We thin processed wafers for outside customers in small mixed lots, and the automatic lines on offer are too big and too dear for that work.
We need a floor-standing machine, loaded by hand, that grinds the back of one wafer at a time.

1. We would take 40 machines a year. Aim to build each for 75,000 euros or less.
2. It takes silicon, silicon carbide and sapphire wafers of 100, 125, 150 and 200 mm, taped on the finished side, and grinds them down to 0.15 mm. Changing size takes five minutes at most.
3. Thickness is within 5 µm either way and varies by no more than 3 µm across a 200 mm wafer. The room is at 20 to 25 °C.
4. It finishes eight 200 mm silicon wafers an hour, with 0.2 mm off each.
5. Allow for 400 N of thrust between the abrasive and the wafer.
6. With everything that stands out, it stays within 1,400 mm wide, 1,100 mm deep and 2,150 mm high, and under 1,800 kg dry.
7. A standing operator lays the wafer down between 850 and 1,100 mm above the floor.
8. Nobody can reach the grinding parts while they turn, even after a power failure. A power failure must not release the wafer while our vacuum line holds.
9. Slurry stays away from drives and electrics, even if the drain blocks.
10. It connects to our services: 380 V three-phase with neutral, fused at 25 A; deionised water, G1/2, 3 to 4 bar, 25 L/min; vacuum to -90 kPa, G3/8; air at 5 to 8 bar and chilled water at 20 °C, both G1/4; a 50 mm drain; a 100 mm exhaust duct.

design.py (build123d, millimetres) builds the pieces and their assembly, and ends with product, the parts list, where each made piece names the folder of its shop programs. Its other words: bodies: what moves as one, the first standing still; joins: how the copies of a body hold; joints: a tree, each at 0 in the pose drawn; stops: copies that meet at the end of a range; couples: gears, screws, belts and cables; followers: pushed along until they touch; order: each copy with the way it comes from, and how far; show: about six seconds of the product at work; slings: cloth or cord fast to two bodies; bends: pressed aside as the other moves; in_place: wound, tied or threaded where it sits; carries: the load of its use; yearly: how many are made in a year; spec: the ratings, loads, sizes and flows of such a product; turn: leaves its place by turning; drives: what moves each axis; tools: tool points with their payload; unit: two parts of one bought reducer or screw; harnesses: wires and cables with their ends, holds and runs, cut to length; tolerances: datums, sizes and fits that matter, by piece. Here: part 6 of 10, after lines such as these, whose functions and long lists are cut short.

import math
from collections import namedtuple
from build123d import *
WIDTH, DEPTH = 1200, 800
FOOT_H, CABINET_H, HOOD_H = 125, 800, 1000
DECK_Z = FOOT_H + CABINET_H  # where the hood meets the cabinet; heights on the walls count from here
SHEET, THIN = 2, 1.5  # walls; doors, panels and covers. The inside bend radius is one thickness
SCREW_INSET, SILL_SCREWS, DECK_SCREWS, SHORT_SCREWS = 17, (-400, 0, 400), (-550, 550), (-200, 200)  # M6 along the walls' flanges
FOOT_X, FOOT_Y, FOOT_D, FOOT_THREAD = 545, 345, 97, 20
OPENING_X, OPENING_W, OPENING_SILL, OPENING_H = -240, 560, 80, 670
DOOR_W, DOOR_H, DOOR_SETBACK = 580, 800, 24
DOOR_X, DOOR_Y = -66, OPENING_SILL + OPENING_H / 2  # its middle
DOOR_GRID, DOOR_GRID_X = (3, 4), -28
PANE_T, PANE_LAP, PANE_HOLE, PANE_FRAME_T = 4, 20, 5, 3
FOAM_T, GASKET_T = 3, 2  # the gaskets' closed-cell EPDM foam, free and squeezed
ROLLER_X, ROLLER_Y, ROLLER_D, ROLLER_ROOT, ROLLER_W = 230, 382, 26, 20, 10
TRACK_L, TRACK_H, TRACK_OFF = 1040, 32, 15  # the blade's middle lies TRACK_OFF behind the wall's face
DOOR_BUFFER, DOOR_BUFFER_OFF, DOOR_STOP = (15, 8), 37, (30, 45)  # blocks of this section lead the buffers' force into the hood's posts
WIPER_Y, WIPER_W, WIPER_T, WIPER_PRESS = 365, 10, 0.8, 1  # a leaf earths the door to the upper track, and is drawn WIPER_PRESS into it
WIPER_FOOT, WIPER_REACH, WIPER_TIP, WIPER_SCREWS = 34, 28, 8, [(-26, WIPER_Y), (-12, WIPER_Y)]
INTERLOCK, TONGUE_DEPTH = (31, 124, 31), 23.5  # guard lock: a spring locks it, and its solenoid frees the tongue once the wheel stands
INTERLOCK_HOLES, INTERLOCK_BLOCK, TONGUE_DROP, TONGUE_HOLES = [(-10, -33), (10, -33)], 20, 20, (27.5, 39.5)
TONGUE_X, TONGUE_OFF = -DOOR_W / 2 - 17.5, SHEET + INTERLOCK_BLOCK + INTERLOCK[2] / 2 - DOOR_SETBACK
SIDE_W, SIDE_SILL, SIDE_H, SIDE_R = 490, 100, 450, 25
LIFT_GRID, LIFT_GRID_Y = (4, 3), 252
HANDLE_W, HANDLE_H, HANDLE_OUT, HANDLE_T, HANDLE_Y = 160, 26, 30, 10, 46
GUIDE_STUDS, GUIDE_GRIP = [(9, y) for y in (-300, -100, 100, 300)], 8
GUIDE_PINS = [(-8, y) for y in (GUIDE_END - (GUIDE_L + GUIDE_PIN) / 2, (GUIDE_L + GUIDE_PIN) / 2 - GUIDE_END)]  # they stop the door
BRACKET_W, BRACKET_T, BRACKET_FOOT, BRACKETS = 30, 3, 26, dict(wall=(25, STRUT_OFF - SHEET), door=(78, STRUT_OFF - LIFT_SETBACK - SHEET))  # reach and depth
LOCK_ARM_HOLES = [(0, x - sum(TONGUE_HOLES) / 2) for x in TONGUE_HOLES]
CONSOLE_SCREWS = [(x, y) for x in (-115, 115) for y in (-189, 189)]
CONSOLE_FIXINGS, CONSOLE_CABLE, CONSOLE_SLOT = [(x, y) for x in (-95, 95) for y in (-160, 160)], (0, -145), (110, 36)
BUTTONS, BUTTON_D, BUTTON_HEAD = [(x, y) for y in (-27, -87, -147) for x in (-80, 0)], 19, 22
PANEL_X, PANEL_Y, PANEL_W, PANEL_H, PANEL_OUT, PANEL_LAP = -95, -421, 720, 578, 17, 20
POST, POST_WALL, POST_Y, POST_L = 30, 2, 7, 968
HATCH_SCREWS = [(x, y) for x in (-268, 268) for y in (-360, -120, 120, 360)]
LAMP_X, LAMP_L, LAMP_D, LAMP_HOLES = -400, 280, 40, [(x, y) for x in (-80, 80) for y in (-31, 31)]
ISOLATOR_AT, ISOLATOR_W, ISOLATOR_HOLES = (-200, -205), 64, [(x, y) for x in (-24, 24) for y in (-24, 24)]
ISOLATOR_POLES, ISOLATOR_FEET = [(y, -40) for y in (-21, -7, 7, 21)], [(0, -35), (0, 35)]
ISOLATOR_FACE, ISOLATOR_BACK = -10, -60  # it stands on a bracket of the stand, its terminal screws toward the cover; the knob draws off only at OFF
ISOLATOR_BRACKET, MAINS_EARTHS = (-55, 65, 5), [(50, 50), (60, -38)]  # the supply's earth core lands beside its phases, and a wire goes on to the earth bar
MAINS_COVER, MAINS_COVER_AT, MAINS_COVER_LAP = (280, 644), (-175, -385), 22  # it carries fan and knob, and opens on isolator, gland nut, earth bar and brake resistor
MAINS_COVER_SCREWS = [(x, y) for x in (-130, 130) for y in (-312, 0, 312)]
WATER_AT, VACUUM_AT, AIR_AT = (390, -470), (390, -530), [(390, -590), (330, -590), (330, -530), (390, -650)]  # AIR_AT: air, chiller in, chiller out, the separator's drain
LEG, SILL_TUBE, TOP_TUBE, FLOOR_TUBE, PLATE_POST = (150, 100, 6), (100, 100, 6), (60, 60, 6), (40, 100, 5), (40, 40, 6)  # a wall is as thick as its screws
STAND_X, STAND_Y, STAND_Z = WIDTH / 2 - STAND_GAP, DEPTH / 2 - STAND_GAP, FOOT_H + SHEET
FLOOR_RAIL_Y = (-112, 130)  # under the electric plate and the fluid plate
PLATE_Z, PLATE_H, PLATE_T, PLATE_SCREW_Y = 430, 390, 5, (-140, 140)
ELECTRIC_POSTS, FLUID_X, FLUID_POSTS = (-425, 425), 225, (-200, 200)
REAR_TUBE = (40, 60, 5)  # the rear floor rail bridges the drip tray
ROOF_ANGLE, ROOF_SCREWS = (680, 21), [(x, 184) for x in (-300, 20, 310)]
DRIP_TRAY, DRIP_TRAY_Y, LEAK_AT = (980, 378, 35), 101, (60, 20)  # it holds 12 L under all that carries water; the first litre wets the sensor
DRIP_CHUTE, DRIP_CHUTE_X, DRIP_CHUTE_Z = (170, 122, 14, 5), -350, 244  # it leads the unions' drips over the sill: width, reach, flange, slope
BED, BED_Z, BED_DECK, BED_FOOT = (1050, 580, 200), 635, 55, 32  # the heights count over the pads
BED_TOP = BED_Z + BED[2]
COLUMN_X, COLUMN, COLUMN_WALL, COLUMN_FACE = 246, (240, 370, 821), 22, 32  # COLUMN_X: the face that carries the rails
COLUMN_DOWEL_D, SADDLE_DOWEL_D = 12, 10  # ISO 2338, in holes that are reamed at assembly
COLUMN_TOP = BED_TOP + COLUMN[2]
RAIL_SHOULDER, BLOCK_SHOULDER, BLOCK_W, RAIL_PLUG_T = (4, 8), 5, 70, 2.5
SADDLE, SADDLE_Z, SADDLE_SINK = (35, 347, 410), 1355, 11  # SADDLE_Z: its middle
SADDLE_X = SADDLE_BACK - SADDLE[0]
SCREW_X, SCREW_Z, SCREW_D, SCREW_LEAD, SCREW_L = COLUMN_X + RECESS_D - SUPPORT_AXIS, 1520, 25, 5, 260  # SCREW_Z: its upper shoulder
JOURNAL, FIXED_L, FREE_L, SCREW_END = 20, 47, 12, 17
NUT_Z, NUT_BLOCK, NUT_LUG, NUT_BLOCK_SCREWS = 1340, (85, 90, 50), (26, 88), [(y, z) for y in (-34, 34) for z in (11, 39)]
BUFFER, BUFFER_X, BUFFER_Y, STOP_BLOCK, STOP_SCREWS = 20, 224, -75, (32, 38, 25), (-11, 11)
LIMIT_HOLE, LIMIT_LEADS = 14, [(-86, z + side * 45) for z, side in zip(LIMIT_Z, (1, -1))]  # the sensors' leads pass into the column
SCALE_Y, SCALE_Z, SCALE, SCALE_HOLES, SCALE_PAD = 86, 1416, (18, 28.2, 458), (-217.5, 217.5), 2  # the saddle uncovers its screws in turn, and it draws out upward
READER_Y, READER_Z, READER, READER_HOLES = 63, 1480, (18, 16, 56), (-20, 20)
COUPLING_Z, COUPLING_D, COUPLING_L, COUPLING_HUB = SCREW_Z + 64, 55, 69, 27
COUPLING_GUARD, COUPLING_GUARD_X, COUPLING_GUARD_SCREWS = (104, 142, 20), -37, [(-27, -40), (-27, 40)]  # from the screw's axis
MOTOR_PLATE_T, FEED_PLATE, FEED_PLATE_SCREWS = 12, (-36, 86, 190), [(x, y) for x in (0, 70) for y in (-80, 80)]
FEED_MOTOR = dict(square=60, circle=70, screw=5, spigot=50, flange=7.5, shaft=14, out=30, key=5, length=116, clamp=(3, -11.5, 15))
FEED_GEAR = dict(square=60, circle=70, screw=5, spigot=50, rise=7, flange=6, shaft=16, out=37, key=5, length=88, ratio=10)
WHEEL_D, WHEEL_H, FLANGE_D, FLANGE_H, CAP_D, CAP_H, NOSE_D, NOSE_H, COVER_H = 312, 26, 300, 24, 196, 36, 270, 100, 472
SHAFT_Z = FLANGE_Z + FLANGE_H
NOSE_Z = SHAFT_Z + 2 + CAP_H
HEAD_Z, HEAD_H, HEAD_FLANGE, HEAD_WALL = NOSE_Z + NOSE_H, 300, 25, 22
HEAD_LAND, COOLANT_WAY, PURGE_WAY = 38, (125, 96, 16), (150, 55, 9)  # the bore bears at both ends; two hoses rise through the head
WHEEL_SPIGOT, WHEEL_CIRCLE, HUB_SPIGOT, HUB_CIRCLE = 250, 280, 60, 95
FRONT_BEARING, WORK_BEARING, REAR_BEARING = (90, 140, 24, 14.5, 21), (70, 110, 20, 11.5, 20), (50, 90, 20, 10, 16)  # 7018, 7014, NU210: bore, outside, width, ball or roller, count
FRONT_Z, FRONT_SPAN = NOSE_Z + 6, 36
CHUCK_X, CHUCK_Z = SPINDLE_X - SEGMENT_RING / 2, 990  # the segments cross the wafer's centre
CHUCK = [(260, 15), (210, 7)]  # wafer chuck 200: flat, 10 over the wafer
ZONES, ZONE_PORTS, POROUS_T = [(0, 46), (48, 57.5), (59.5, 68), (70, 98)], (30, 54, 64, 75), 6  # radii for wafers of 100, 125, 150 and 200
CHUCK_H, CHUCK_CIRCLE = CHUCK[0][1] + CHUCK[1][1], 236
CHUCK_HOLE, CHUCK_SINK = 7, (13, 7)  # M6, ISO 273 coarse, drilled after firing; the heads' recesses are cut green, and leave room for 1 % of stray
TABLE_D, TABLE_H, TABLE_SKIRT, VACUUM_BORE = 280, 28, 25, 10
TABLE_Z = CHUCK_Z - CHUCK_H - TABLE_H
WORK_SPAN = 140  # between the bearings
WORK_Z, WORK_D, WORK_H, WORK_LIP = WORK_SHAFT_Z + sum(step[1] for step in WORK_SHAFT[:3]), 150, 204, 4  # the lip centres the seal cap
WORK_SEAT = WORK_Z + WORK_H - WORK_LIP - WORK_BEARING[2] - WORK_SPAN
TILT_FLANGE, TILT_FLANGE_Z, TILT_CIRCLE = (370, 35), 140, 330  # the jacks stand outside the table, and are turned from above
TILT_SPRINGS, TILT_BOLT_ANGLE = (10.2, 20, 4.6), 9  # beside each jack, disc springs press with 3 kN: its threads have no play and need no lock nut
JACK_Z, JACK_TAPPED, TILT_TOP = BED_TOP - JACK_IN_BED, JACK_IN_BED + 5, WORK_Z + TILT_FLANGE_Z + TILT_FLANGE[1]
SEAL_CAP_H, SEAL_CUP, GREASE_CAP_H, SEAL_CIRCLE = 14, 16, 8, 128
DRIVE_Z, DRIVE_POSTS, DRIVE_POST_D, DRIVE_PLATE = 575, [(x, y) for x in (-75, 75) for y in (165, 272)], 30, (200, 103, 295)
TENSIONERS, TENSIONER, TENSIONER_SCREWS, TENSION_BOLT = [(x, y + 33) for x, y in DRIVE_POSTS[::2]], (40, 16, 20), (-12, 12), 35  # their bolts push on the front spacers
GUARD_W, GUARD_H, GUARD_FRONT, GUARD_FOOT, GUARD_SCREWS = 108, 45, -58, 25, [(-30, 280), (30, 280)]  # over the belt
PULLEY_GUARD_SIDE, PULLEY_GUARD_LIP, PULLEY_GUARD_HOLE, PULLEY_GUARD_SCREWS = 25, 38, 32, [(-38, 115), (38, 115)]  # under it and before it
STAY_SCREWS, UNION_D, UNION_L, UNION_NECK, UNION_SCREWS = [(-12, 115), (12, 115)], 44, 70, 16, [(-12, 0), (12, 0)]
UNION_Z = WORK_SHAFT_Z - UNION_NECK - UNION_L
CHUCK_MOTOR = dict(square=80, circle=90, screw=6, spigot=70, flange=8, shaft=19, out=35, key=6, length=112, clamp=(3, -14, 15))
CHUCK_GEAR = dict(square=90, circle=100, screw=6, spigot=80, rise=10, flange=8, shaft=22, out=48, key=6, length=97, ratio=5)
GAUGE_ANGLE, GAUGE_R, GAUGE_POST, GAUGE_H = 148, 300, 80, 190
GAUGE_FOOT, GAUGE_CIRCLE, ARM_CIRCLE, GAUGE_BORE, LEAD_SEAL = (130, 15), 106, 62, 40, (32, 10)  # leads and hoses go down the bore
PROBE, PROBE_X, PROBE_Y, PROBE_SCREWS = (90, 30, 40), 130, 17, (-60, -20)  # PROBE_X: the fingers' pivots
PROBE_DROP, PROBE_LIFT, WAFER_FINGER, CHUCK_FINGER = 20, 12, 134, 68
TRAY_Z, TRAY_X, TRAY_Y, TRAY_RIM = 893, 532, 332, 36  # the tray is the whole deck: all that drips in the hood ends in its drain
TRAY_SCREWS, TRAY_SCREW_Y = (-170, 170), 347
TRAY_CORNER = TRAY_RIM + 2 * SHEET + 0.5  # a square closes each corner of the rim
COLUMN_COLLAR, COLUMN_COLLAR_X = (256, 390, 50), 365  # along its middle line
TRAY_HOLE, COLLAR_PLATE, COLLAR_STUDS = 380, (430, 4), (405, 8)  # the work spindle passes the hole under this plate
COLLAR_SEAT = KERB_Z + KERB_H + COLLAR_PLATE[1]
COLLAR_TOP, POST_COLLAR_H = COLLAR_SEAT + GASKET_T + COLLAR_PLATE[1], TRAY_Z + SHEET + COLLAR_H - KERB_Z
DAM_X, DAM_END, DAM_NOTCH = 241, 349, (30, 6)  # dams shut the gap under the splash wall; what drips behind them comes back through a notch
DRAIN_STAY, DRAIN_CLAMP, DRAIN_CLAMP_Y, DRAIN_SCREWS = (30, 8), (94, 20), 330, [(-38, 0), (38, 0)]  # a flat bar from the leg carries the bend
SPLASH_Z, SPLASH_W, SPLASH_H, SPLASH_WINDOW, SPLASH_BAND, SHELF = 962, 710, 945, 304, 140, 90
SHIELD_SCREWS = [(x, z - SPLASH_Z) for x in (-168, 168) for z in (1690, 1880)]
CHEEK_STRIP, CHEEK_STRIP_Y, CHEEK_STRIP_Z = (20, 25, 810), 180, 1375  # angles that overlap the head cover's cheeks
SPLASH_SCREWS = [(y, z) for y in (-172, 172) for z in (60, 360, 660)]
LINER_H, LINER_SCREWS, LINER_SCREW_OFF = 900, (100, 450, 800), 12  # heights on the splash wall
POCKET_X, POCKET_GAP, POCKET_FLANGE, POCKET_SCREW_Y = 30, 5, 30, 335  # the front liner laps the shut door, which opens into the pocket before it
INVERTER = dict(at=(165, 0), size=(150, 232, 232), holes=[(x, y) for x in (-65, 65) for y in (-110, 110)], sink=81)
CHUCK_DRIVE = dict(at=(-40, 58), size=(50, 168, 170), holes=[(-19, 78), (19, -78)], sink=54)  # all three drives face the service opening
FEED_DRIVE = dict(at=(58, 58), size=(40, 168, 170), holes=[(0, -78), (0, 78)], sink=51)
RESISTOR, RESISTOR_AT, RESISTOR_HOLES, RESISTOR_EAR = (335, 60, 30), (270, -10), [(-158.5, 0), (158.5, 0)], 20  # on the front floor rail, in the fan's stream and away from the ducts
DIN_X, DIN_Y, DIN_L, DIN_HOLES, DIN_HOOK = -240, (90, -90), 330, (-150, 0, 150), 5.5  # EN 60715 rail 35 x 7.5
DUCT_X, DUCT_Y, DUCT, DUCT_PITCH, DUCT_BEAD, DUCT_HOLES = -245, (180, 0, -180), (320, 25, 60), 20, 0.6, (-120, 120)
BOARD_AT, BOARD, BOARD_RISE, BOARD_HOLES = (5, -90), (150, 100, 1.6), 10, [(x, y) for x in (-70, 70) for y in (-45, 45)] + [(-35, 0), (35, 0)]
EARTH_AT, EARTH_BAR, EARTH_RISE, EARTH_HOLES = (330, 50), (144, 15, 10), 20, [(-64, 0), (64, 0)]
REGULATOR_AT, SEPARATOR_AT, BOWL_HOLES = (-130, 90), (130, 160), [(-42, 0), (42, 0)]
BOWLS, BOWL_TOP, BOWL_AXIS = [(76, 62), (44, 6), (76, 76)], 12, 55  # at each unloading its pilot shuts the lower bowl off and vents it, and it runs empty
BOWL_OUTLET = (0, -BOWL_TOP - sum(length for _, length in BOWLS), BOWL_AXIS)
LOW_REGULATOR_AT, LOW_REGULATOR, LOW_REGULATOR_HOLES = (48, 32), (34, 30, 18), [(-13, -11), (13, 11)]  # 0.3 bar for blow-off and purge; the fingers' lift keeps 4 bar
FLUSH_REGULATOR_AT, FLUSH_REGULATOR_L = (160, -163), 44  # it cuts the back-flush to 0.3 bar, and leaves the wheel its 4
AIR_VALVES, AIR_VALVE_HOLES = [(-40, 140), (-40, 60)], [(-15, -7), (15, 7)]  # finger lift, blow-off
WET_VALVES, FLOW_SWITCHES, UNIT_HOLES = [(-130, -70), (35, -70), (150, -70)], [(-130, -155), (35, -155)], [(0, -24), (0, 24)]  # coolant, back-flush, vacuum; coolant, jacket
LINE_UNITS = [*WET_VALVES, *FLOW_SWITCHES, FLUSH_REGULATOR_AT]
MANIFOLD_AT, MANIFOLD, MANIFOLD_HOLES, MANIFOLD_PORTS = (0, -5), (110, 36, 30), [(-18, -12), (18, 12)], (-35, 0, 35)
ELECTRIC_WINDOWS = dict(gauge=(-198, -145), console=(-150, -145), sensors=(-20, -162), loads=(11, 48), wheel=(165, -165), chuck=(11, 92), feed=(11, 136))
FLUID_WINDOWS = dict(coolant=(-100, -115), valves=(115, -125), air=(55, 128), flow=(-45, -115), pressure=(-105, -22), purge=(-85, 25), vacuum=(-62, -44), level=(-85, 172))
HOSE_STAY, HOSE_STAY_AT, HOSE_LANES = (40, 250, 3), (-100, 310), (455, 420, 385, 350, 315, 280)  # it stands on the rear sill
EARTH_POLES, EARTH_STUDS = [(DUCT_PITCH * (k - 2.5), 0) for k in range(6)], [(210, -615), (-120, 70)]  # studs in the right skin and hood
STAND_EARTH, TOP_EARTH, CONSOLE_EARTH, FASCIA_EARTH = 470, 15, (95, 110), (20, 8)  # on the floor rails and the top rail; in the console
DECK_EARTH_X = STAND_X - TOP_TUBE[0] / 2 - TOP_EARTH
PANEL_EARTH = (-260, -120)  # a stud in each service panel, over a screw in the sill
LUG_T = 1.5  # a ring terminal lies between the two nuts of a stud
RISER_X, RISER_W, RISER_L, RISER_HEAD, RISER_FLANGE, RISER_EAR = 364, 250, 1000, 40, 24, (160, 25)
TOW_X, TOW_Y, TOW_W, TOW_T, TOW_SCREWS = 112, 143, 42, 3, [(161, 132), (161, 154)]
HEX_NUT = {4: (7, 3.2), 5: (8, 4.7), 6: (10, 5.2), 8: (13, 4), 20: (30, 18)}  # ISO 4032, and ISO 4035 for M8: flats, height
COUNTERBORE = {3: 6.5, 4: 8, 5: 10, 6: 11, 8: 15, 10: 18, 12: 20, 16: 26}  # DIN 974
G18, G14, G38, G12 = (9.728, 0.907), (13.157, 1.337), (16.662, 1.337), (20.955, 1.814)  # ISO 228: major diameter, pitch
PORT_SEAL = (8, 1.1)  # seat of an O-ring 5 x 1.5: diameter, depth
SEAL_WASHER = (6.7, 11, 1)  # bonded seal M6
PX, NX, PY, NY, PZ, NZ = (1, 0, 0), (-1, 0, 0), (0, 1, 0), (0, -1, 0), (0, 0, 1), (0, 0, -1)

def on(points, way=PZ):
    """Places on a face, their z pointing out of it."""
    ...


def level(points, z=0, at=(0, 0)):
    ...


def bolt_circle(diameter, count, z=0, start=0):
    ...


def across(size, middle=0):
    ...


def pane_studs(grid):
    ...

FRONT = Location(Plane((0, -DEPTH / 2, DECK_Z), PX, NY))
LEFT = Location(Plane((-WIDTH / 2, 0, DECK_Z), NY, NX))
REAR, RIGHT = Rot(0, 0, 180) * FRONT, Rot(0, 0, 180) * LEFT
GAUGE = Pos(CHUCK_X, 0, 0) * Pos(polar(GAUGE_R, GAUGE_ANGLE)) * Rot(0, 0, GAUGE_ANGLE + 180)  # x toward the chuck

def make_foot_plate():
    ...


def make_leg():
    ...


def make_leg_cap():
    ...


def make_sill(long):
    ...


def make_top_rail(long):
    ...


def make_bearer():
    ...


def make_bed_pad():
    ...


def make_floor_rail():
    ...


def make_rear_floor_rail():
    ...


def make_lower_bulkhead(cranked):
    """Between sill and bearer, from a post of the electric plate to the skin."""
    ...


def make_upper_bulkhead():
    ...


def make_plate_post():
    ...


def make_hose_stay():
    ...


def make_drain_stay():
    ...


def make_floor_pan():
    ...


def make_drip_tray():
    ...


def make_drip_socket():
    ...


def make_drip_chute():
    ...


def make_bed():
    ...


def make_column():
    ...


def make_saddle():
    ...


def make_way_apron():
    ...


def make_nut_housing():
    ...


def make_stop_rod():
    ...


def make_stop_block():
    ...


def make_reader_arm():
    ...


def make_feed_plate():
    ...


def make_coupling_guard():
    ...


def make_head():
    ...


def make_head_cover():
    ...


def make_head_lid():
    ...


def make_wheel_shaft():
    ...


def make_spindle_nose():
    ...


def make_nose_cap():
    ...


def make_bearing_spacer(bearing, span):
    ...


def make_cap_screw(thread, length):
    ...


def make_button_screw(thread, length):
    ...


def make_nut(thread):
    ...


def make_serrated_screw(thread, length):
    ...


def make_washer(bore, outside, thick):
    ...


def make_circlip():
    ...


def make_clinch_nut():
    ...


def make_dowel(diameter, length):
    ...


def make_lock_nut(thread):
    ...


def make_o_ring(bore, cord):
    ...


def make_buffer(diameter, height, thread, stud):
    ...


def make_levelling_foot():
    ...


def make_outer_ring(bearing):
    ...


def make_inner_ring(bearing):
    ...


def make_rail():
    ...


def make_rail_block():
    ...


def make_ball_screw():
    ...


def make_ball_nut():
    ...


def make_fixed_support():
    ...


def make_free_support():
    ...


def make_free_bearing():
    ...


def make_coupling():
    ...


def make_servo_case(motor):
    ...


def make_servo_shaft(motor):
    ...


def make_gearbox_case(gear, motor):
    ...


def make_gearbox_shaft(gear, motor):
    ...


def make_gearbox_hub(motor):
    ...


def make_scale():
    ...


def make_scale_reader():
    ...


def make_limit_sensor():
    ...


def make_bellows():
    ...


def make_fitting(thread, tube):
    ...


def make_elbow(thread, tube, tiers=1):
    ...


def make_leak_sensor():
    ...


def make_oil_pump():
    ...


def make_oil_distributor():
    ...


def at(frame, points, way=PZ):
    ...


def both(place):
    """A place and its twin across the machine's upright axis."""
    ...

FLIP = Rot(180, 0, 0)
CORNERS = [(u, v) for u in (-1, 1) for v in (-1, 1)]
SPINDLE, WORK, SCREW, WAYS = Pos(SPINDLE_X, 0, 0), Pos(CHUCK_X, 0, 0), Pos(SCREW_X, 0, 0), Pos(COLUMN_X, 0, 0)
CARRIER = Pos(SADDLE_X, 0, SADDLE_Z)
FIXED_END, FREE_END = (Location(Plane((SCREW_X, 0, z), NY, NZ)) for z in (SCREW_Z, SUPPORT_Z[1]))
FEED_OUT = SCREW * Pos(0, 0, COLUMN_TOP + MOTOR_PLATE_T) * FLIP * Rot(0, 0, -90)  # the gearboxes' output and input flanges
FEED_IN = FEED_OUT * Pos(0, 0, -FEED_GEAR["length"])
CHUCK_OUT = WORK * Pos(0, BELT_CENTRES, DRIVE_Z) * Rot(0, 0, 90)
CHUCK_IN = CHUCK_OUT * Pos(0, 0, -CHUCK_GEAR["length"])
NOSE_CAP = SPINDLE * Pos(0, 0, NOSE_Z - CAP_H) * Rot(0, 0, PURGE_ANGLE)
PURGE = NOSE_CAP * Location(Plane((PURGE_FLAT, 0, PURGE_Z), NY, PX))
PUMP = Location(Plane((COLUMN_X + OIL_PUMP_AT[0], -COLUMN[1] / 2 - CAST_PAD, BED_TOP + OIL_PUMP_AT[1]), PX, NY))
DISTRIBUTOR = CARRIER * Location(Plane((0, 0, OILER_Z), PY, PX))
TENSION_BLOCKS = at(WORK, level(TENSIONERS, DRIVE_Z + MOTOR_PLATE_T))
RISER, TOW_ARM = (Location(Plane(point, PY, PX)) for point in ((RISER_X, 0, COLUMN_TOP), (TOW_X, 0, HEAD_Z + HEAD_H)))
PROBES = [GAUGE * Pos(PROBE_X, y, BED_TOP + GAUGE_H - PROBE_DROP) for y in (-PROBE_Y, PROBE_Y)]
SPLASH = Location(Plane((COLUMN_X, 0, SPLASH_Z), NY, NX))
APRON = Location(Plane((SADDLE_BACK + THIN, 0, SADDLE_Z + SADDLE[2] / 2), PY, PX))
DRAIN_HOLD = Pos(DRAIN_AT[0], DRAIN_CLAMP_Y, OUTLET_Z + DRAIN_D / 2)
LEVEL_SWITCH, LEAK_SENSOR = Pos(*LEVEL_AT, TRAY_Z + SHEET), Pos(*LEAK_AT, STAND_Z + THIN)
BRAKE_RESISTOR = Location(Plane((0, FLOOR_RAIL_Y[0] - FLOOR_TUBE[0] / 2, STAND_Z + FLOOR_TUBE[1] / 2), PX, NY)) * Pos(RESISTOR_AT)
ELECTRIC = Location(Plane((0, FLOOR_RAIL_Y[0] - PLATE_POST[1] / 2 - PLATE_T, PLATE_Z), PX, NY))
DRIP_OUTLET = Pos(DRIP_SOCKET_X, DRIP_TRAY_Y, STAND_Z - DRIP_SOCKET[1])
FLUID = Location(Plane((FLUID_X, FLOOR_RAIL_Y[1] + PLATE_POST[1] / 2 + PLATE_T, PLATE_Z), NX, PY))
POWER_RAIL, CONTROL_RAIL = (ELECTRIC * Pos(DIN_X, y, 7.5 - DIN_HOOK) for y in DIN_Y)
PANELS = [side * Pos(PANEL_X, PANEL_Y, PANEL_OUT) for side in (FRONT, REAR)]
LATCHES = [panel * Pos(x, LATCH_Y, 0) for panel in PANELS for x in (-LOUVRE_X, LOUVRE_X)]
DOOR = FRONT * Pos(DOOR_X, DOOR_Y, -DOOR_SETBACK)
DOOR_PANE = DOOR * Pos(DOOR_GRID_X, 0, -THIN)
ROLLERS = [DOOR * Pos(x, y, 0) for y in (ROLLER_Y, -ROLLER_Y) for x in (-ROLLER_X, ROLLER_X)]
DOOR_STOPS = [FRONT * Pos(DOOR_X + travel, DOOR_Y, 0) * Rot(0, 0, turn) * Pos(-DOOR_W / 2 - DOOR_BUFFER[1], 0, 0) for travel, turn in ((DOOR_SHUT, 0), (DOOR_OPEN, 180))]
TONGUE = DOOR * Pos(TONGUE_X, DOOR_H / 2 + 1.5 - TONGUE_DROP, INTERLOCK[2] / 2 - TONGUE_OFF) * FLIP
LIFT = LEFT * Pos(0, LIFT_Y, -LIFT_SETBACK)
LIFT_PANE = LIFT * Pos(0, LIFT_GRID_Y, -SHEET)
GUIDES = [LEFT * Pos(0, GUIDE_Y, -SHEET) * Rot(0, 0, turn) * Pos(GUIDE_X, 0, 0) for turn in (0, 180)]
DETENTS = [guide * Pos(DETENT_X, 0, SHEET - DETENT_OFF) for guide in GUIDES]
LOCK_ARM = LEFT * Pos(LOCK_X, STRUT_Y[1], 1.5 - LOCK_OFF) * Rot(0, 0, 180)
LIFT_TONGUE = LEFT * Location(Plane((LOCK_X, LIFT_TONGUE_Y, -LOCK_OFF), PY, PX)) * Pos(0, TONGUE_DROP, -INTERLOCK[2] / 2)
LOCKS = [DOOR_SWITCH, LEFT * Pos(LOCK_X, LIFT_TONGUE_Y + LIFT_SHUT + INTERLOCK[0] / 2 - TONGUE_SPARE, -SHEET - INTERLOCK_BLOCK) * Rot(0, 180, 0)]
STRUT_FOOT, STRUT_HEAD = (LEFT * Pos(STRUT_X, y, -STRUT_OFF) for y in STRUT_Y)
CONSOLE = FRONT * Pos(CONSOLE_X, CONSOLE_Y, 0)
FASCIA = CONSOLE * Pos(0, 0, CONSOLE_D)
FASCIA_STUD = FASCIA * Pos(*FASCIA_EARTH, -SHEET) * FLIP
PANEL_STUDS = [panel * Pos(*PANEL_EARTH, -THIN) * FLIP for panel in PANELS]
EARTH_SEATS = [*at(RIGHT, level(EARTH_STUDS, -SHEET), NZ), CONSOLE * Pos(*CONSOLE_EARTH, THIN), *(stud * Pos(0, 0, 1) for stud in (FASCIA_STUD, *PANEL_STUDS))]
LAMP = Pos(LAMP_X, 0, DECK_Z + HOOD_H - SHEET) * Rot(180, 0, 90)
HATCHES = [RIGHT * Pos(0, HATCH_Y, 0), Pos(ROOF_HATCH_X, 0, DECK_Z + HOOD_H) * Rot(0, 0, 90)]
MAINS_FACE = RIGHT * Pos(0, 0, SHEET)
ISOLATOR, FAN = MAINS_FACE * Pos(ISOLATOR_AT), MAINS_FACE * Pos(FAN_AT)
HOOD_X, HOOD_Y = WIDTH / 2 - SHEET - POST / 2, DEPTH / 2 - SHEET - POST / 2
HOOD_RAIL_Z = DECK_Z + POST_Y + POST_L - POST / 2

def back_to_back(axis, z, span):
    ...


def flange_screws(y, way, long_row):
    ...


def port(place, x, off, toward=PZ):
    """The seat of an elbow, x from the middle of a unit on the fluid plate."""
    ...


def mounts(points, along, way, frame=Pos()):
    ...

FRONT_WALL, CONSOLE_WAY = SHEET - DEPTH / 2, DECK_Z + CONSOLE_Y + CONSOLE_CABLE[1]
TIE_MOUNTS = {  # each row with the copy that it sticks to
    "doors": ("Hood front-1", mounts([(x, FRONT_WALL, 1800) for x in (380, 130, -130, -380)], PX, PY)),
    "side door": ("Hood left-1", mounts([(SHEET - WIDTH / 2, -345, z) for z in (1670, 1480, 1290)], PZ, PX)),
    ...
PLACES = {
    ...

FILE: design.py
    "Tilt bolt": at(WORK, bolt_circle(TILT_CIRCLE, 3, TILT_TOP + TILT_SPRINGS[2], TILT_BOLT_ANGLE)),
    "Work bearing outer ring": back_to_back(WORK, WORK_SEAT, WORK_SPAN),
    "Work bearing inner ring": back_to_back(WORK, WORK_SEAT, WORK_SPAN),
    "Seal cap screw": at(WORK, bolt_circle(SEAL_CIRCLE, 4, WORK_Z + WORK_H + SEAL_CAP_H - 6, 45)),
    "Grease cap screw": at(WORK, bolt_circle(SEAL_CIRCLE, 4, WORK_Z - GREASE_CAP_H, 45), NZ),
    "Table screw": at(WORK, bolt_circle(HUB_CIRCLE, 6, TABLE_Z + TABLE_H - 9)),
    "Zone O-ring": at(WORK, [(0, -radius, TABLE_Z + TABLE_H - PORT_SEAL[1] / 2) for radius in ZONE_PORTS]),
    "Chuck screw": at(WORK, bolt_circle(CHUCK_CIRCLE, 6, CHUCK_Z - CHUCK[1][1] - CHUCK_SINK[1])),
    "Drive spacer": at(WORK, level(DRIVE_POSTS, DRIVE_Z + MOTOR_PLATE_T)),
    "Drive washer": at(WORK, level(DRIVE_POSTS, DRIVE_Z), NZ),
    "Drive bolt": at(WORK, level(DRIVE_POSTS, DRIVE_Z - 2), NZ),
    "Tension block": TENSION_BLOCKS,
    "Tension block screw": [place * Pos(x, 0, TENSIONER[2]) for place in TENSION_BLOCKS for x in TENSIONER_SCREWS],
    "Tension bolt": at(WORK, [(x, DRIVE_POSTS[0][1] + DRIVE_POST_D / 2 + TENSION_BOLT, DRIVE_Z + MOTOR_PLATE_T + TENSIONER[2] / 2) for x, _ in TENSIONERS], PY),
    "Tension nut": [at(place, [(0, TENSIONER[1] / 2, TENSIONER[2] / 2)], PY)[0] for place in TENSION_BLOCKS],
    "Chuck gearbox screw": at(CHUCK_OUT, bolt_circle(CHUCK_GEAR["circle"], 4, -CHUCK_GEAR["flange"], 45), NZ),
    "Chuck motor screw": at(CHUCK_IN, bolt_circle(CHUCK_MOTOR["circle"], 4, -CHUCK_MOTOR["flange"], 45), NZ),
    "Guard nut": at(WORK, level(GUARD_SCREWS, DRIVE_Z + MOTOR_PLATE_T + THIN)),
    "Guard screw": at(WORK, level(GUARD_SCREWS, DRIVE_Z), NZ),
    "Pulley guard screw": at(WORK, level(PULLEY_GUARD_SCREWS, DRIVE_Z - THIN), NZ),
    "Stay screw": at(WORK, level(STAY_SCREWS, DRIVE_Z - SHEET), NZ),
    "Joint screw": at(WORK, level(UNION_SCREWS, UNION_Z), NZ),
    # Thickness gauge and wet room
    "Gauge post screw": at(GAUGE, bolt_circle(GAUGE_CIRCLE, 4, BED_TOP + GAUGE_FOOT[1], 45)),
    "Gauge arm screw": at(GAUGE, bolt_circle(ARM_CIRCLE, 4, BED_TOP + GAUGE_H + 5, 45)),
    "Gauge head": PROBES,
    "Gauge head screw": [probe * Pos(x, 0, PROBE_DROP + 6) for probe in PROBES for x in PROBE_SCREWS],
    "Drain clamp screw": at(DRAIN_HOLD, level(DRAIN_SCREWS, -SHEET), NZ),
    "Tray screw": on([(x, y, DECK_Z + lift) for y, lift in ((-TRAY_SCREW_Y, 0), (TRAY_SCREW_Y, THIN)) for x in TRAY_SCREWS]),
    "Tray corner": on([(u * (TRAY_X + TRAY_RIM - TRAY_CORNER / 2), v * (TRAY_Y + TRAY_RIM - TRAY_CORNER / 2), DECK_Z - SHEET) for u, v in CORNERS]),
    "Column collar": [Pos(COLUMN_COLLAR_X, 0, TRAY_Z + SHEET) * Rot(0, 0, turn) for turn in (0, 180)],
    "Tray dam": [Location(Plane((DAM_X, 0, TRAY_Z + SHEET), (0, side, 0), (side, 0, 0))) for side in (-1, 1)],
    "Collar stud": at(WORK, bolt_circle(*COLLAR_STUDS, COLLAR_SEAT, 22.5)),
    "Collar nut": at(WORK, bolt_circle(*COLLAR_STUDS, COLLAR_TOP, 22.5)),
    "Jack plug": at(WORK, bolt_circle(TILT_CIRCLE, 3, COLLAR_TOP)),
    "Cheek strip": [SPLASH * Pos(0, CHEEK_STRIP_Z - SPLASH_Z, SHEET) * Rot(0, 0, turn) * Pos(CHEEK_STRIP_Y, 0, 0) for turn in (0, 180)],
    "Shield screw": at(SPLASH, level(SHIELD_SCREWS + [(POCKET_SCREW_Y, y) for y in LINER_SCREWS], SHEET + THIN)),
    "Shield nut": at(SPLASH, level(SHIELD_SCREWS + [(POCKET_SCREW_Y, y) for y in LINER_SCREWS]), NZ),
    "Splash wall screw": at(SPLASH, level(SPLASH_SCREWS, SHEET)),
    "Liner screw": at(SPLASH, [(-SPLASH_W / 2 - THIN, y, LINER_SCREW_OFF) for y in LINER_SCREWS], NX),
    "Liner nut": at(SPLASH, [(SHEET - SPLASH_W / 2, y, LINER_SCREW_OFF) for y in LINER_SCREWS], PX),
    # Electric plate
    "Electric plate screw": at(ELECTRIC, [(x, y, 0) for x in ELECTRIC_POSTS for y in PLATE_SCREW_Y]),
    "Drip roof screw": at(ELECTRIC, level(ROOF_SCREWS, -PLATE_T - THIN), NZ),
    "Drive screw": at(ELECTRIC, [point for drive in (INVERTER, CHUCK_DRIVE, FEED_DRIVE) for point in level(drive["holes"], 3, drive["at"])]),
    "Resistor screw": at(BRAKE_RESISTOR, level(RESISTOR_HOLES, 2)),
    "Mounting rail": [ELECTRIC * Pos(DIN_X, y, 0) for y in DIN_Y],
    "Mounting rail screw": at(ELECTRIC, [(DIN_X + x, y, 1) for y in DIN_Y for x in DIN_HOLES]),
    **dict.fromkeys(("Wiring duct", "Duct lid"), [ELECTRIC * Pos(DUCT_X, y, 0) for y in DUCT_Y]),
    "Duct screw": at(ELECTRIC, [(DUCT_X + x, y, 1.5) for y in DUCT_Y for x in DUCT_HOLES]),
    "Main breaker": [POWER_RAIL * Pos(-130, 0, 0)],
    "Power supply": [POWER_RAIL * Pos(100, 0, 0)],
    "Safety relay": [POWER_RAIL * Pos(142, 0, 0)],
    "Controller": [CONTROL_RAIL * Pos(-95, 0, DIN_HOOK)],
    "Gauge amplifier": [CONTROL_RAIL * Pos(-3, 0, 0)],
    "Branch breaker": [POWER_RAIL * Pos(-82, 0, 0)],
    "Control breaker": [POWER_RAIL * Pos(-44, 0, 0)],
    "Contactor": [POWER_RAIL * Pos(x, 0, 0) for x in (2, 49)],
    "Terminal": [CONTROL_RAIL * Pos(33 + 21.2 * k, 0, 0) for k in range(5)],
    "Standstill relay": [CONTROL_RAIL * Pos(141, 0, 0)],
    "Earth bar spacer": at(ELECTRIC, level(EARTH_HOLES, at=EARTH_AT)),
    "Earth bar screw": at(ELECTRIC, level(EARTH_HOLES, EARTH_RISE + EARTH_BAR[2], EARTH_AT)),
    "Board standoff": at(ELECTRIC, level(BOARD_HOLES, 0, BOARD_AT)),
    "Board screw": at(ELECTRIC, level(BOARD_HOLES, BOARD_RISE + BOARD[2], BOARD_AT)),
    # Fluid plate
    "Fluid plate screw": at(FLUID, [(x, y, 0) for x in FLUID_POSTS for y in PLATE_SCREW_Y]),
    "Media valve": [FLUID * Pos(point) for point in WET_VALVES[:2]],
    "Flow switch": [FLUID * Pos(point) for point in FLOW_SWITCHES],
    "Fluid unit screw": at(FLUID, [point for place in (REGULATOR_AT, SEPARATOR_AT) for point in level(BOWL_HOLES, 3, place)] + [point for place in LINE_UNITS for point in level(UNIT_HOLES, 3, place)]),
    "Air valve screw": at(FLUID, [point for place in AIR_VALVES for point in level(AIR_VALVE_HOLES, 18, place)] + level(LOW_REGULATOR_HOLES, LOW_REGULATOR[2], LOW_REGULATOR_AT)),
    "Manifold screw": at(FLUID, level(MANIFOLD_HOLES, MANIFOLD[2], MANIFOLD_AT)),
    "Water elbow": [port(WET_VALVES[0], -28, 20), port(FLOW_SWITCHES[0], -35, 20), port(FLOW_SWITCHES[0], 35, 20, NZ), port(WET_VALVES[1], 28, 20)]
                   + [port(FLUSH_REGULATOR_AT, x, 20) for x in across(FLUSH_REGULATOR_L)],
    "Twin water elbow": [port(WET_VALVES[0], 28, 20)],
    "Valve elbow": [port(WET_VALVES[1], -28, 20), port(WET_VALVES[2], -28, 20), port(WET_VALVES[2], 28, 20)],
    "Jacket elbow": [port(FLOW_SWITCHES[1], -35, 20, NZ), port(FLOW_SWITCHES[1], 35, 20)],
    "Vacuum elbow": [port(SEPARATOR_AT, -35, BOWL_AXIS), port(SEPARATOR_AT, 35, BOWL_AXIS), port(MANIFOLD_AT, MANIFOLD[0] / 2, MANIFOLD[2] / 2 - 2, NZ)],
    "Air inlet elbow": [port(REGULATOR_AT, -20, 42)],
    "Twin supply elbow": [port(REGULATOR_AT, 20, 42)],
    "Check elbow": [FLUID * Pos(*MANIFOLD_AT, MANIFOLD[2]) * Rot(0, 0, 120)],
    "Air elbow": [FLUID * Pos(AIR_VALVES[k]) * Location(Plane((x, y, 9), PZ, (0, y, 0))) for k, x, y in ((0, -8, -13.5), (1, -8, -13.5), (1, 0, 13.5))]
                 + [port(LOW_REGULATOR_AT, LOW_REGULATOR[0] / 2, LOW_REGULATOR[2] / 2)],
    "Twin air elbow": [FLUID * Pos(AIR_VALVES[0]) * Location(Plane((0, 13.5, 9), NZ, PY))],
    "Silencer": [place for valve in AIR_VALVES for place in at(FLUID * Pos(valve), [(8, -13.5, 9)], NY)],
    "Twin purge elbow": [port(LOW_REGULATOR_AT, -LOW_REGULATOR[0] / 2, LOW_REGULATOR[2] / 2)],
    "Drain elbow": [FLUID * Pos(SEPARATOR_AT) * Location(Plane(BOWL_OUTLET, PZ, NY))],
    "Pressure sensor": [port(MANIFOLD_AT, -MANIFOLD[0] / 2, MANIFOLD[2] / 2 - 2)],
    "Manifold fitting": at(FLUID, level([(x, 0) for x in MANIFOLD_PORTS[::2]], MANIFOLD[2], MANIFOLD_AT)),
    # Cable ways and earthing
    "Riser screw": at(RISER, [(side * RISER_EAR[0], SHEET, RISER_EAR[1]) for side in (-1, 1)], PY),
    "Tow arm screw": on(level(TOW_SCREWS, HEAD_Z + HEAD_H + TOW_T)),
    "Grommet": at(ELECTRIC, level(ELECTRIC_WINDOWS.values())) + at(FLUID, level(FLUID_WINDOWS.values())),
    "Tie mount": [place for _, places in TIE_MOUNTS.values() for place in places],
    "Cable clip": mounts([(532, FRONT_WALL, z) for z in range(1730, 1200, -125)], PZ, PY) + mounts([(x, FRONT_WALL, CONSOLE_WAY) for x in (450, 312)], PX, PY),
    "Lead bush": at(WAYS, [(COLUMN_FACE / 2, y, z) for y, z in LIMIT_LEADS], NX),
    "Coolant bush": at(SPINDLE, [(*COOLANT_WAY[:2], HEAD_Z)], NZ),
    "Purge bush": at(SPINDLE, [(*PURGE_WAY[:2], HEAD_Z)], NZ),
    "Earth screw": at(ELECTRIC, level(EARTH_POLES, EARTH_RISE + EARTH_BAR[2], EARTH_AT)) + on([(STAND_EARTH, y, STAND_Z + FLOOR_TUBE[1]) for y in FLOOR_RAIL_Y])
    + on([(DECK_EARTH_X, 0, DECK_Z)]) + both(Pos(PANEL_X + PANEL_EARTH[0], -FOOT_Y, STAND_Z + SILL_TUBE[1])) + [ISOLATOR * Pos(*point, ISOLATOR_BACK) for point in MAINS_EARTHS],
    "Earth stud": at(RIGHT, level(EARTH_STUDS), NZ) + at(CONSOLE, level([CONSOLE_EARTH], -SHEET)),
    "Earth stud nut": EARTH_SEATS,
    "Earth nut": [seat * Pos(0, 0, HEX_NUT[5][1] + LUG_T) for seat in EARTH_SEATS],
    # Cabinet
    "Skin screw": flange_screws(-CABINET_H, NY, SILL_SCREWS),
    "Panel stud": PANEL_STUDS,
    "Console plate stud": [FASCIA_STUD],
    "Service panel": PANELS,
    "Panel hook": [panel * Pos(0, PANEL_LAP - PANEL_H / 2, 0) for panel in PANELS],
    "Latch case": LATCHES,
    "Latch lever": LATCHES,
    "Isolator screw": at(ISOLATOR, level(ISOLATOR_HOLES, 6)),
    "Isolator nut": at(ISOLATOR, level(ISOLATOR_HOLES, -SHEET), NZ),
    "Isolator foot screw": at(ISOLATOR, level(ISOLATOR_FEET, ISOLATOR_BACK + 3)),
    "Mains cover nut": at(RIGHT, level(MAINS_COVER_SCREWS, -SHEET, MAINS_COVER_AT), NZ),
    "Mains cover screw": at(MAINS_FACE, level(MAINS_COVER_SCREWS, at=MAINS_COVER_AT)),
    "Service port": at(REAR, level(AIR_AT)),
    "Service port nut": at(REAR, level(AIR_AT, -SHEET)),
    # Hood
    **dict.fromkeys(("Door jamb", "Jamb seal"), [FRONT * Pos(OPENING_X, DOOR_Y, 0) * Rot(0, 0, turn) * Pos(0, OPENING_W / 2, 0) for turn in (90, 270)]),
    **dict.fromkeys(("Door sill", "Sill seal"), [FRONT * Pos(OPENING_X, DOOR_Y, 0) * Rot(0, 0, turn) * Pos(0, OPENING_H / 2, 0) for turn in (180, 0)]),
    "Side seal": [LEFT * Pos(0, SIDE_SILL + SIDE_H / 2, 0) * Rot(0, 0, turn) * Pos(0, SIDE_H / 2, 0) for turn in (180, 0)],
    "Hood post": [Pos(u * HOOD_X, v * HOOD_Y, DECK_Z + POST_Y + POST_L / 2) for u, v in CORNERS],
    "Long hood rail": both(Pos(0, -HOOD_Y, HOOD_RAIL_Z) * Rot(0, 90, 0)),
    "Short hood rail": both(Pos(-HOOD_X, 0, HOOD_RAIL_Z) * Rot(90, 0, 0)),
    "Long deck gasket": [side * Rot(-90, 0, 0) for side in (FRONT, REAR)],
    "Short deck gasket": [side * Rot(-90, 0, 0) for side in (LEFT, RIGHT)],
    "Hood washer": flange_screws(GASKET_T + SHEET, PY, DECK_SCREWS),
    "Hood screw": flange_screws(GASKET_T + SHEET + SEAL_WASHER[2], PY, DECK_SCREWS),

    "Hatch gasket": HATCHES,
    "Hatch": [hatch * Pos(0, 0, GASKET_T) for hatch in HATCHES],
    "Hatch nut": [place for hatch in HATCHES for place in at(hatch, level(HATCH_SCREWS, -SHEET), NZ)],
    "Hatch screw": [place for hatch in HATCHES for place in at(hatch, level(HATCH_SCREWS, GASKET_T + THIN))],
    "Lamp stud": at(LAMP, level(LAMP_HOLES, -SHEET)),
    "Lamp nut": at(LAMP, level(LAMP_HOLES, 3)),
    # Front door
    "Door track": [FRONT * Pos(0, DOOR_Y, 0) * Rot(0, 0, turn) * Pos(0, ROLLER_Y - ROLLER_ROOT / 2 - play, 0) for turn, play in ((0, 0), (180, 0.2))],
    "Door buffer": [stop * Location(Plane((0, 0, -DOOR_BUFFER_OFF), PY, PX)) for stop in DOOR_STOPS],
    "Front pane stud": at(DOOR_PANE, level(pane_studs(DOOR_GRID)), NZ),
    "Front pane nut": at(DOOR_PANE, level(pane_studs(DOOR_GRID), -GASKET_T - PANE_T - PANE_FRAME_T), NZ),
    "Roller axle": ROLLERS,
    "Roller": [axle * Pos(0, 0, DOOR_SETBACK - TRACK_OFF) for axle in ROLLERS],
    "Roller nut": [axle * Pos(0, 0, -THIN) * FLIP for axle in ROLLERS],
    **dict.fromkeys(("Interlock block", "Interlock switch"), LOCKS),
    "Switch gland": [lock * Location(Plane((0, -INTERLOCK[1], INTERLOCK[2] / 2), PX, NY)) for lock in LOCKS],
    "Interlock screw": [place for lock in LOCKS for place in at(lock, level(INTERLOCK_HOLES, INTERLOCK[2]))],
    "Interlock tongue": [TONGUE, LIFT_TONGUE],
    "Tongue screw": at(DOOR, [(TONGUE_X + x, DOOR_H / 2 + 3, -TONGUE_OFF) for x in TONGUE_HOLES], PY) + at(LOCK_ARM, level(LOCK_ARM_HOLES, -3), NZ),
    "Tongue nut": at(DOOR, [(TONGUE_X + x, DOOR_H / 2 - THIN, -TONGUE_OFF) for x in TONGUE_HOLES], NY) + at(LOCK_ARM, level(LOCK_ARM_HOLES, BRACKET_T)),
    "Wiper screw": at(DOOR, level(WIPER_SCREWS, WIPER_T)),
    "Wiper nut": at(DOOR, level(WIPER_SCREWS, -THIN), NZ),
    # Side door
    "Side pane stud": at(LIFT_PANE, level(pane_studs(LIFT_GRID)), NZ),
    "Side pane nut": at(LIFT_PANE, level(pane_studs(LIFT_GRID), -GASKET_T - PANE_T - PANE_FRAME_T), NZ),
    "Handle screw": at(LIFT, [(x, HANDLE_Y, -SHEET) for x in across(HANDLE_W - HANDLE_T)], NZ),
    "Door guide": GUIDES,
    "Guide pin": [place for guide in GUIDES for place in at(guide, level(GUIDE_PINS, -0.5), NZ)],
    "Guide stud": [place for guide in GUIDES for place in at(guide, level(GUIDE_STUDS), NZ)],
    "Guide nut": [place for guide in GUIDES for place in at(guide, level(GUIDE_STUDS, -GUIDE_GRIP), NZ)],
    "Detent body": DETENTS,
    "Detent ball": DETENTS,
    "Gas spring nut": [place * Pos(0, 0, BRACKET_T) for place in (STRUT_FOOT, STRUT_HEAD)],
    # Console
    "Console nut": at(CONSOLE, level(CONSOLE_FIXINGS, -SHEET), NZ),
    "Console washer": at(CONSOLE, level(CONSOLE_FIXINGS, THIN)),
    "Console screw": at(CONSOLE, level(CONSOLE_FIXINGS, THIN + 0.8)),
    "Console plate nut": at(FASCIA, level(CONSOLE_SCREWS, -SHEET - THIN), NZ),
    "Console plate screw": at(FASCIA, level(CONSOLE_SCREWS)),
    "Push button": at(FASCIA, level(BUTTONS)),
    "Push button cap": at(FASCIA, level(BUTTONS)),
    "Push button nut": at(FASCIA, level(BUTTONS, -SHEET)),
}
SHARED = {  # one standard part serves in several places, and its copies count on through them
    "Cover screw": ("Apron screw", "Front cover screw", "Rear cover screw", "Tray screw", "Shield screw", "Liner screw"),
    "Long cover screw": ("Bellows screw", "Shelf screw", "Splash wall screw", "Handle screw", "Spray shield screw"),
    "Cover nut": ("Shelf nut", "Collar nut", "Shield nut", "Liner nut", "Lamp nut", "Spray shield nut"),
    "Clinch nut": ("Coupling guard nut", "Guard nut", "Hatch nut", "Console nut", "Console plate nut", "Mains cover nut", "Isolator nut"),
    "Door nut": ("Front pane nut", "Side pane nut", "Guide nut"),
    "Sill screw": ("Pan screw", "Skin screw"),
    "Plate screw": ("Fluid plate screw", "Electric plate screw"),
    "Rail and duct screw": ("Mounting rail screw", "Duct screw"),
    "M4x10 screw": ("Isolator foot screw", "Console screw"),
    "M4x16 screw": ("Reader screw", "Retainer screw"),
    "M4x20 screw": ("Coupling guard screw", "Guard screw"),
    "M5x8 screw": ("Joint screw", "Resistor screw", "Fluid unit screw"),
    "M5x12 screw": ("Reader arm screw", "Pulley guard screw", "Stay screw"),
    "M5x16 screw": ("Feed gearbox screw", "Feed motor screw", "Bearing lid screw", "Grease cap screw"),
    "M5x35 screw": ("Distributor screw", "Earth bar screw"),
    "M6x12 screw": ("Riser screw", "Tow arm screw"),
    "M6x16 screw": ("Oil pump screw", "Chuck motor screw"),
    "M6x20 screw": ("Ball nut screw", "Chuck gearbox screw"),
    "M8x35 screw": ("Saddle screw", "Top cap screw"),
    "M4 nut": ("Tongue nut", "Wiper nut"),
    "M4 weld stud": ("Front pane stud", "Side pane stud", "Guide stud"),
    "M5 weld stud": ("Panel stud", "Console plate stud", "Collar stud"),
    "Blanking plug": ("Jack plug", "Drip plug"),
    "Port O-ring": ("Oil O-ring", "Zone O-ring"),
}
PLACES |= {name: [place for use in uses for place in PLACES[use]] for name, uses in SHARED.items()}


def placed(name, piece):
    return [place * piece for place in PLACES[name]]


if __name__ == "__main__":
    assembly = Compound(children=[
        *placed("Foot plate", make_foot_plate()),  # Foot plate
        *placed("Leg", make_leg()),  # Leg
        *placed("Leg cap", make_leg_cap()),  # Leg cap
        *placed("Long sill", make_sill(True)),  # Long sill
        *placed("Short sill", make_sill(False)),  # Short sill
        *placed("Long top rail", make_top_rail(True)),  # Long top rail
        *placed("Short top rail", make_top_rail(False)),  # Short top rail
        *placed("Bearer", make_bearer()),  # Bearer
        *placed("Bed pad", make_bed_pad()),  # Bed pad
        Pos(0, FLOOR_RAIL_Y[0], STAND_Z + FLOOR_TUBE[1] / 2) * make_floor_rail(),  # Floor rail-1
        Pos(0, FLOOR_RAIL_Y[1], STAND_Z + FLOOR_TUBE[1] - REAR_TUBE[1] / 2) * make_rear_floor_rail(),  # Rear floor rail-1
        Pos(0, 0, STAND_Z + SILL_TUBE[1]) * make_lower_bulkhead(False),  # Left bulkhead-1
        Pos(0, 0, STAND_Z + SILL_TUBE[1]) * make_lower_bulkhead(True),  # Right bulkhead-1
        *placed("Upper bulkhead", make_upper_bulkhead()),  # Upper bulkhead
        *placed("Plate post", make_plate_post()),  # Plate post
        Location(Plane((*HOSE_STAY_AT, STAND_Z + SILL_TUBE[1]), NX, PY)) * make_hose_stay(),  # Hose stay-1
        DRAIN_HOLD * make_drain_stay(),  # Drain stay-1
        Pos(0, 0, FOOT_H) * make_floor_pan(),  # Floor pan-1
        Pos(0, DRIP_TRAY_Y, STAND_Z) * make_drip_tray(),  # Drip tray-1
        DRIP_OUTLET * make_drip_socket(),  # Drip socket-1
        Pos(DRIP_CHUTE_X, DEPTH / 2 - SHEET, DRIP_CHUTE_Z) * make_drip_chute(),  # Drip chute-1
        LEAK_SENSOR * make_leak_sensor(),  # Leak sensor-1
        *placed("Sill screw", make_serrated_screw(6, 10)),  # Sill screw
        *placed("Levelling foot", make_levelling_foot()),  # Levelling foot
        *placed("Foot nut", make_nut(20)),  # Foot nut
        Pos(0, 0, BED_Z) * make_bed(),  # Bed-1
        *placed("Bed bolt", make_cap_screw(16, 50)),  # Bed bolt
        WAYS * Pos(0, 0, BED_TOP) * make_column(),  # Column-1
        *placed("Column bolt", make_cap_screw(16, 65)),  # Column bolt
        *placed("Column dowel", make_dowel(COLUMN_DOWEL_D, 60)),  # Column dowel
        *placed("Guide rail", make_rail()),  # Guide rail
        *placed("Guide block", make_rail_block()),  # Guide block
        *placed("Rail screw", make_cap_screw(6, 25)),  # Rail screw
        *placed("Rail plug", make_dowel(COUNTERBORE[6] + 0.05, RAIL_PLUG_T)),  # Rail plug
        SCREW * Pos(0, 0, SCREW_Z) * make_ball_screw(),  # Ball screw-1
        SCREW * Pos(0, 0, NUT_Z) * make_ball_nut(),  # Ball nut-1
        SCREW * Pos(0, 0, NUT_Z) * make_nut_housing(),  # Nut housing-1
        *placed("M6x20 screw", make_cap_screw(6, 20)),  # M6x20 screw
        FIXED_END * make_fixed_support(),  # Fixed support-1
        FIXED_END * make_washer(JOURNAL, 31, -FIXED_L),  # Fixed support bearing-1
        SCREW * Pos(0, 0, SCREW_Z + FIXED_L) * make_lock_nut(20),  # Screw lock nut-1
        FREE_END * make_free_support(),  # Free support-1
        FREE_END * make_free_bearing(),  # Free support bearing-1
        SCREW * Pos(0, 0, SCREW_Z - SCREW_L - FREE_L) * make_circlip(),  # Screw circlip-1
        *placed("Support screw", make_cap_screw(8, 65)),  # Support screw
        SCREW * Pos(0, 0, COUPLING_Z) * make_coupling(),  # Coupling-1
        *placed("Coupling screw", make_cap_screw(6, 20)),  # Coupling screw
        SCREW * Pos(0, 0, COLUMN_TOP) * make_feed_plate(),  # Feed motor plate-1
        *placed("Feed plate screw", make_cap_screw(8, 25)),  # Feed plate screw
        SCREW * Location(Plane((COUPLING_GUARD_X, 0, COLUMN_TOP - COUPLING_GUARD[1] / 2), NY, NX)) * make_coupling_guard(),  # Coupling guard-1
        *placed("Clinch nut", make_clinch_nut()),  # Clinch nut
        *placed("M4x20 screw", make_cap_screw(4, 20)),  # M4x20 screw
        FEED_OUT * make_gearbox_case(FEED_GEAR, FEED_MOTOR),  # Feed gearbox-1
        FEED_OUT * make_gearbox_shaft(FEED_GEAR, FEED_MOTOR),  # Feed gearbox shaft-1
        FEED_IN * make_gearbox_hub(FEED_MOTOR),  # Feed gearbox hub-1
        FEED_IN * on([FEED_MOTOR["clamp"]], PX)[0] * make_cap_screw(4, 12),  # Feed hub screw-1
        *placed("M5x16 screw", make_cap_screw(5, 16)),  # M5x16 screw
        FEED_IN * make_servo_case(FEED_MOTOR),  # Feed motor case-1
        FEED_IN * make_servo_shaft(FEED_MOTOR),  # Feed motor shaft-1
        *placed("Stop rod", make_stop_rod()),  # Stop rod
        *placed("Stop block", make_stop_block()),  # Stop block
        *placed("Stop block screw", make_cap_screw(6, 35)),  # Stop block screw
        *placed("Feed buffer", make_buffer(BUFFER, BUFFER, 6, 18)),  # Feed buffer
        *placed("Limit sensor", make_limit_sensor()),  # Limit sensor
        *placed("Limit sensor screw", make_cap_screw(3, 10)),  # Limit sensor screw
        WAYS * Pos(-SCALE_PAD, SCALE_Y, SCALE_Z) * make_scale(),  # Scale-1
        WAYS * Pos(-SCALE_PAD, READER_Y, READER_Z) * make_scale_reader(),  # Scale reader-1
        *placed("Scale screw", make_cap_screw(4, 25)),  # Scale screw
        CARRIER * Pos(0, 0, SADDLE[2] / 2) * make_reader_arm(),  # Reader arm-1
        *placed("M5x12 screw", make_cap_screw(5, 12)),  # M5x12 screw
        *placed("M4x16 screw", make_cap_screw(4, 16)),  # M4x16 screw
        CARRIER * make_saddle(),  # Saddle-1
        *placed("M8x35 screw", make_cap_screw(8, 35)),  # M8x35 screw
        *placed("Nut dowel", make_dowel(SADDLE_DOWEL_D, 30)),  # Nut dowel
        Pos(SADDLE_X, 0, SPLASH_Z + SHEET) * make_bellows(),  # Bellows-1
        *placed("Long cover screw", make_button_screw(5, 12)),  # Long cover screw
        *placed("Cover nut", make_nut(5)),  # Cover nut
        APRON * make_way_apron(),  # Way apron-1
        *placed("Cover screw", make_button_screw(5, 10)),  # Cover screw
        PUMP * make_oil_pump(),  # Oil pump-1
        *placed("M6x16 screw", make_cap_screw(6, 16)),  # M6x16 screw
        DISTRIBUTOR * make_oil_distributor(),  # Oil distributor-1
        *placed("M5x35 screw", make_cap_screw(5, 35)),  # M5x35 screw
        *placed("Oil fitting", make_fitting((6, 1), 4)),  # Oil fitting
        *placed("Port O-ring", make_o_ring(5, 1.5)),  # Port O-ring
        SPINDLE * Pos(0, 0, HEAD_Z) * make_head(),  # Head-1
        *placed("Head bolt", make_cap_screw(12, 50)),  # Head bolt
        *placed("Head dowel", make_dowel(SADDLE_DOWEL_D, 45)),  # Head dowel
        SPINDLE * Pos(0, 0, HEAD_Z) * make_head_cover(),  # Head cover-1
        SPINDLE * Pos(0, 0, HEAD_Z + COVER_H) * make_head_lid(),  # Head cover lid-1
        SPINDLE * Pos(0, 0, NOSE_Z) * make_spindle_nose(),  # Spindle nose-1
        *placed("Nose screw", make_cap_screw(10, 100)),  # Nose screw
        NOSE_CAP * make_nose_cap(),  # Nose cap-1
        *placed("Nose cap screw", make_cap_screw(6, 40)),  # Nose cap screw
        PURGE * make_elbow(G18, 6),  # Purge elbow-1
        SPINDLE * Pos(0, 0, SHAFT_Z) * make_wheel_shaft(),  # Wheel shaft-1
        *placed("Front bearing outer ring", make_outer_ring(FRONT_BEARING)),  # Front bearing outer ring
        *placed("Front bearing inner ring", make_inner_ring(FRONT_BEARING)),  # Front bearing inner ring
        SPINDLE * Pos(0, 0, FRONT_Z + FRONT_BEARING[2]) * make_bearing_spacer(FRONT_BEARING, FRONT_SPAN),  # Front spacer-1
        SPINDLE * Pos(0, 0, FRONT_Z + 2 * FRONT_BEARING[2] + FRONT_SPAN) * make_lock_nut(90),  # Front lock nut-1
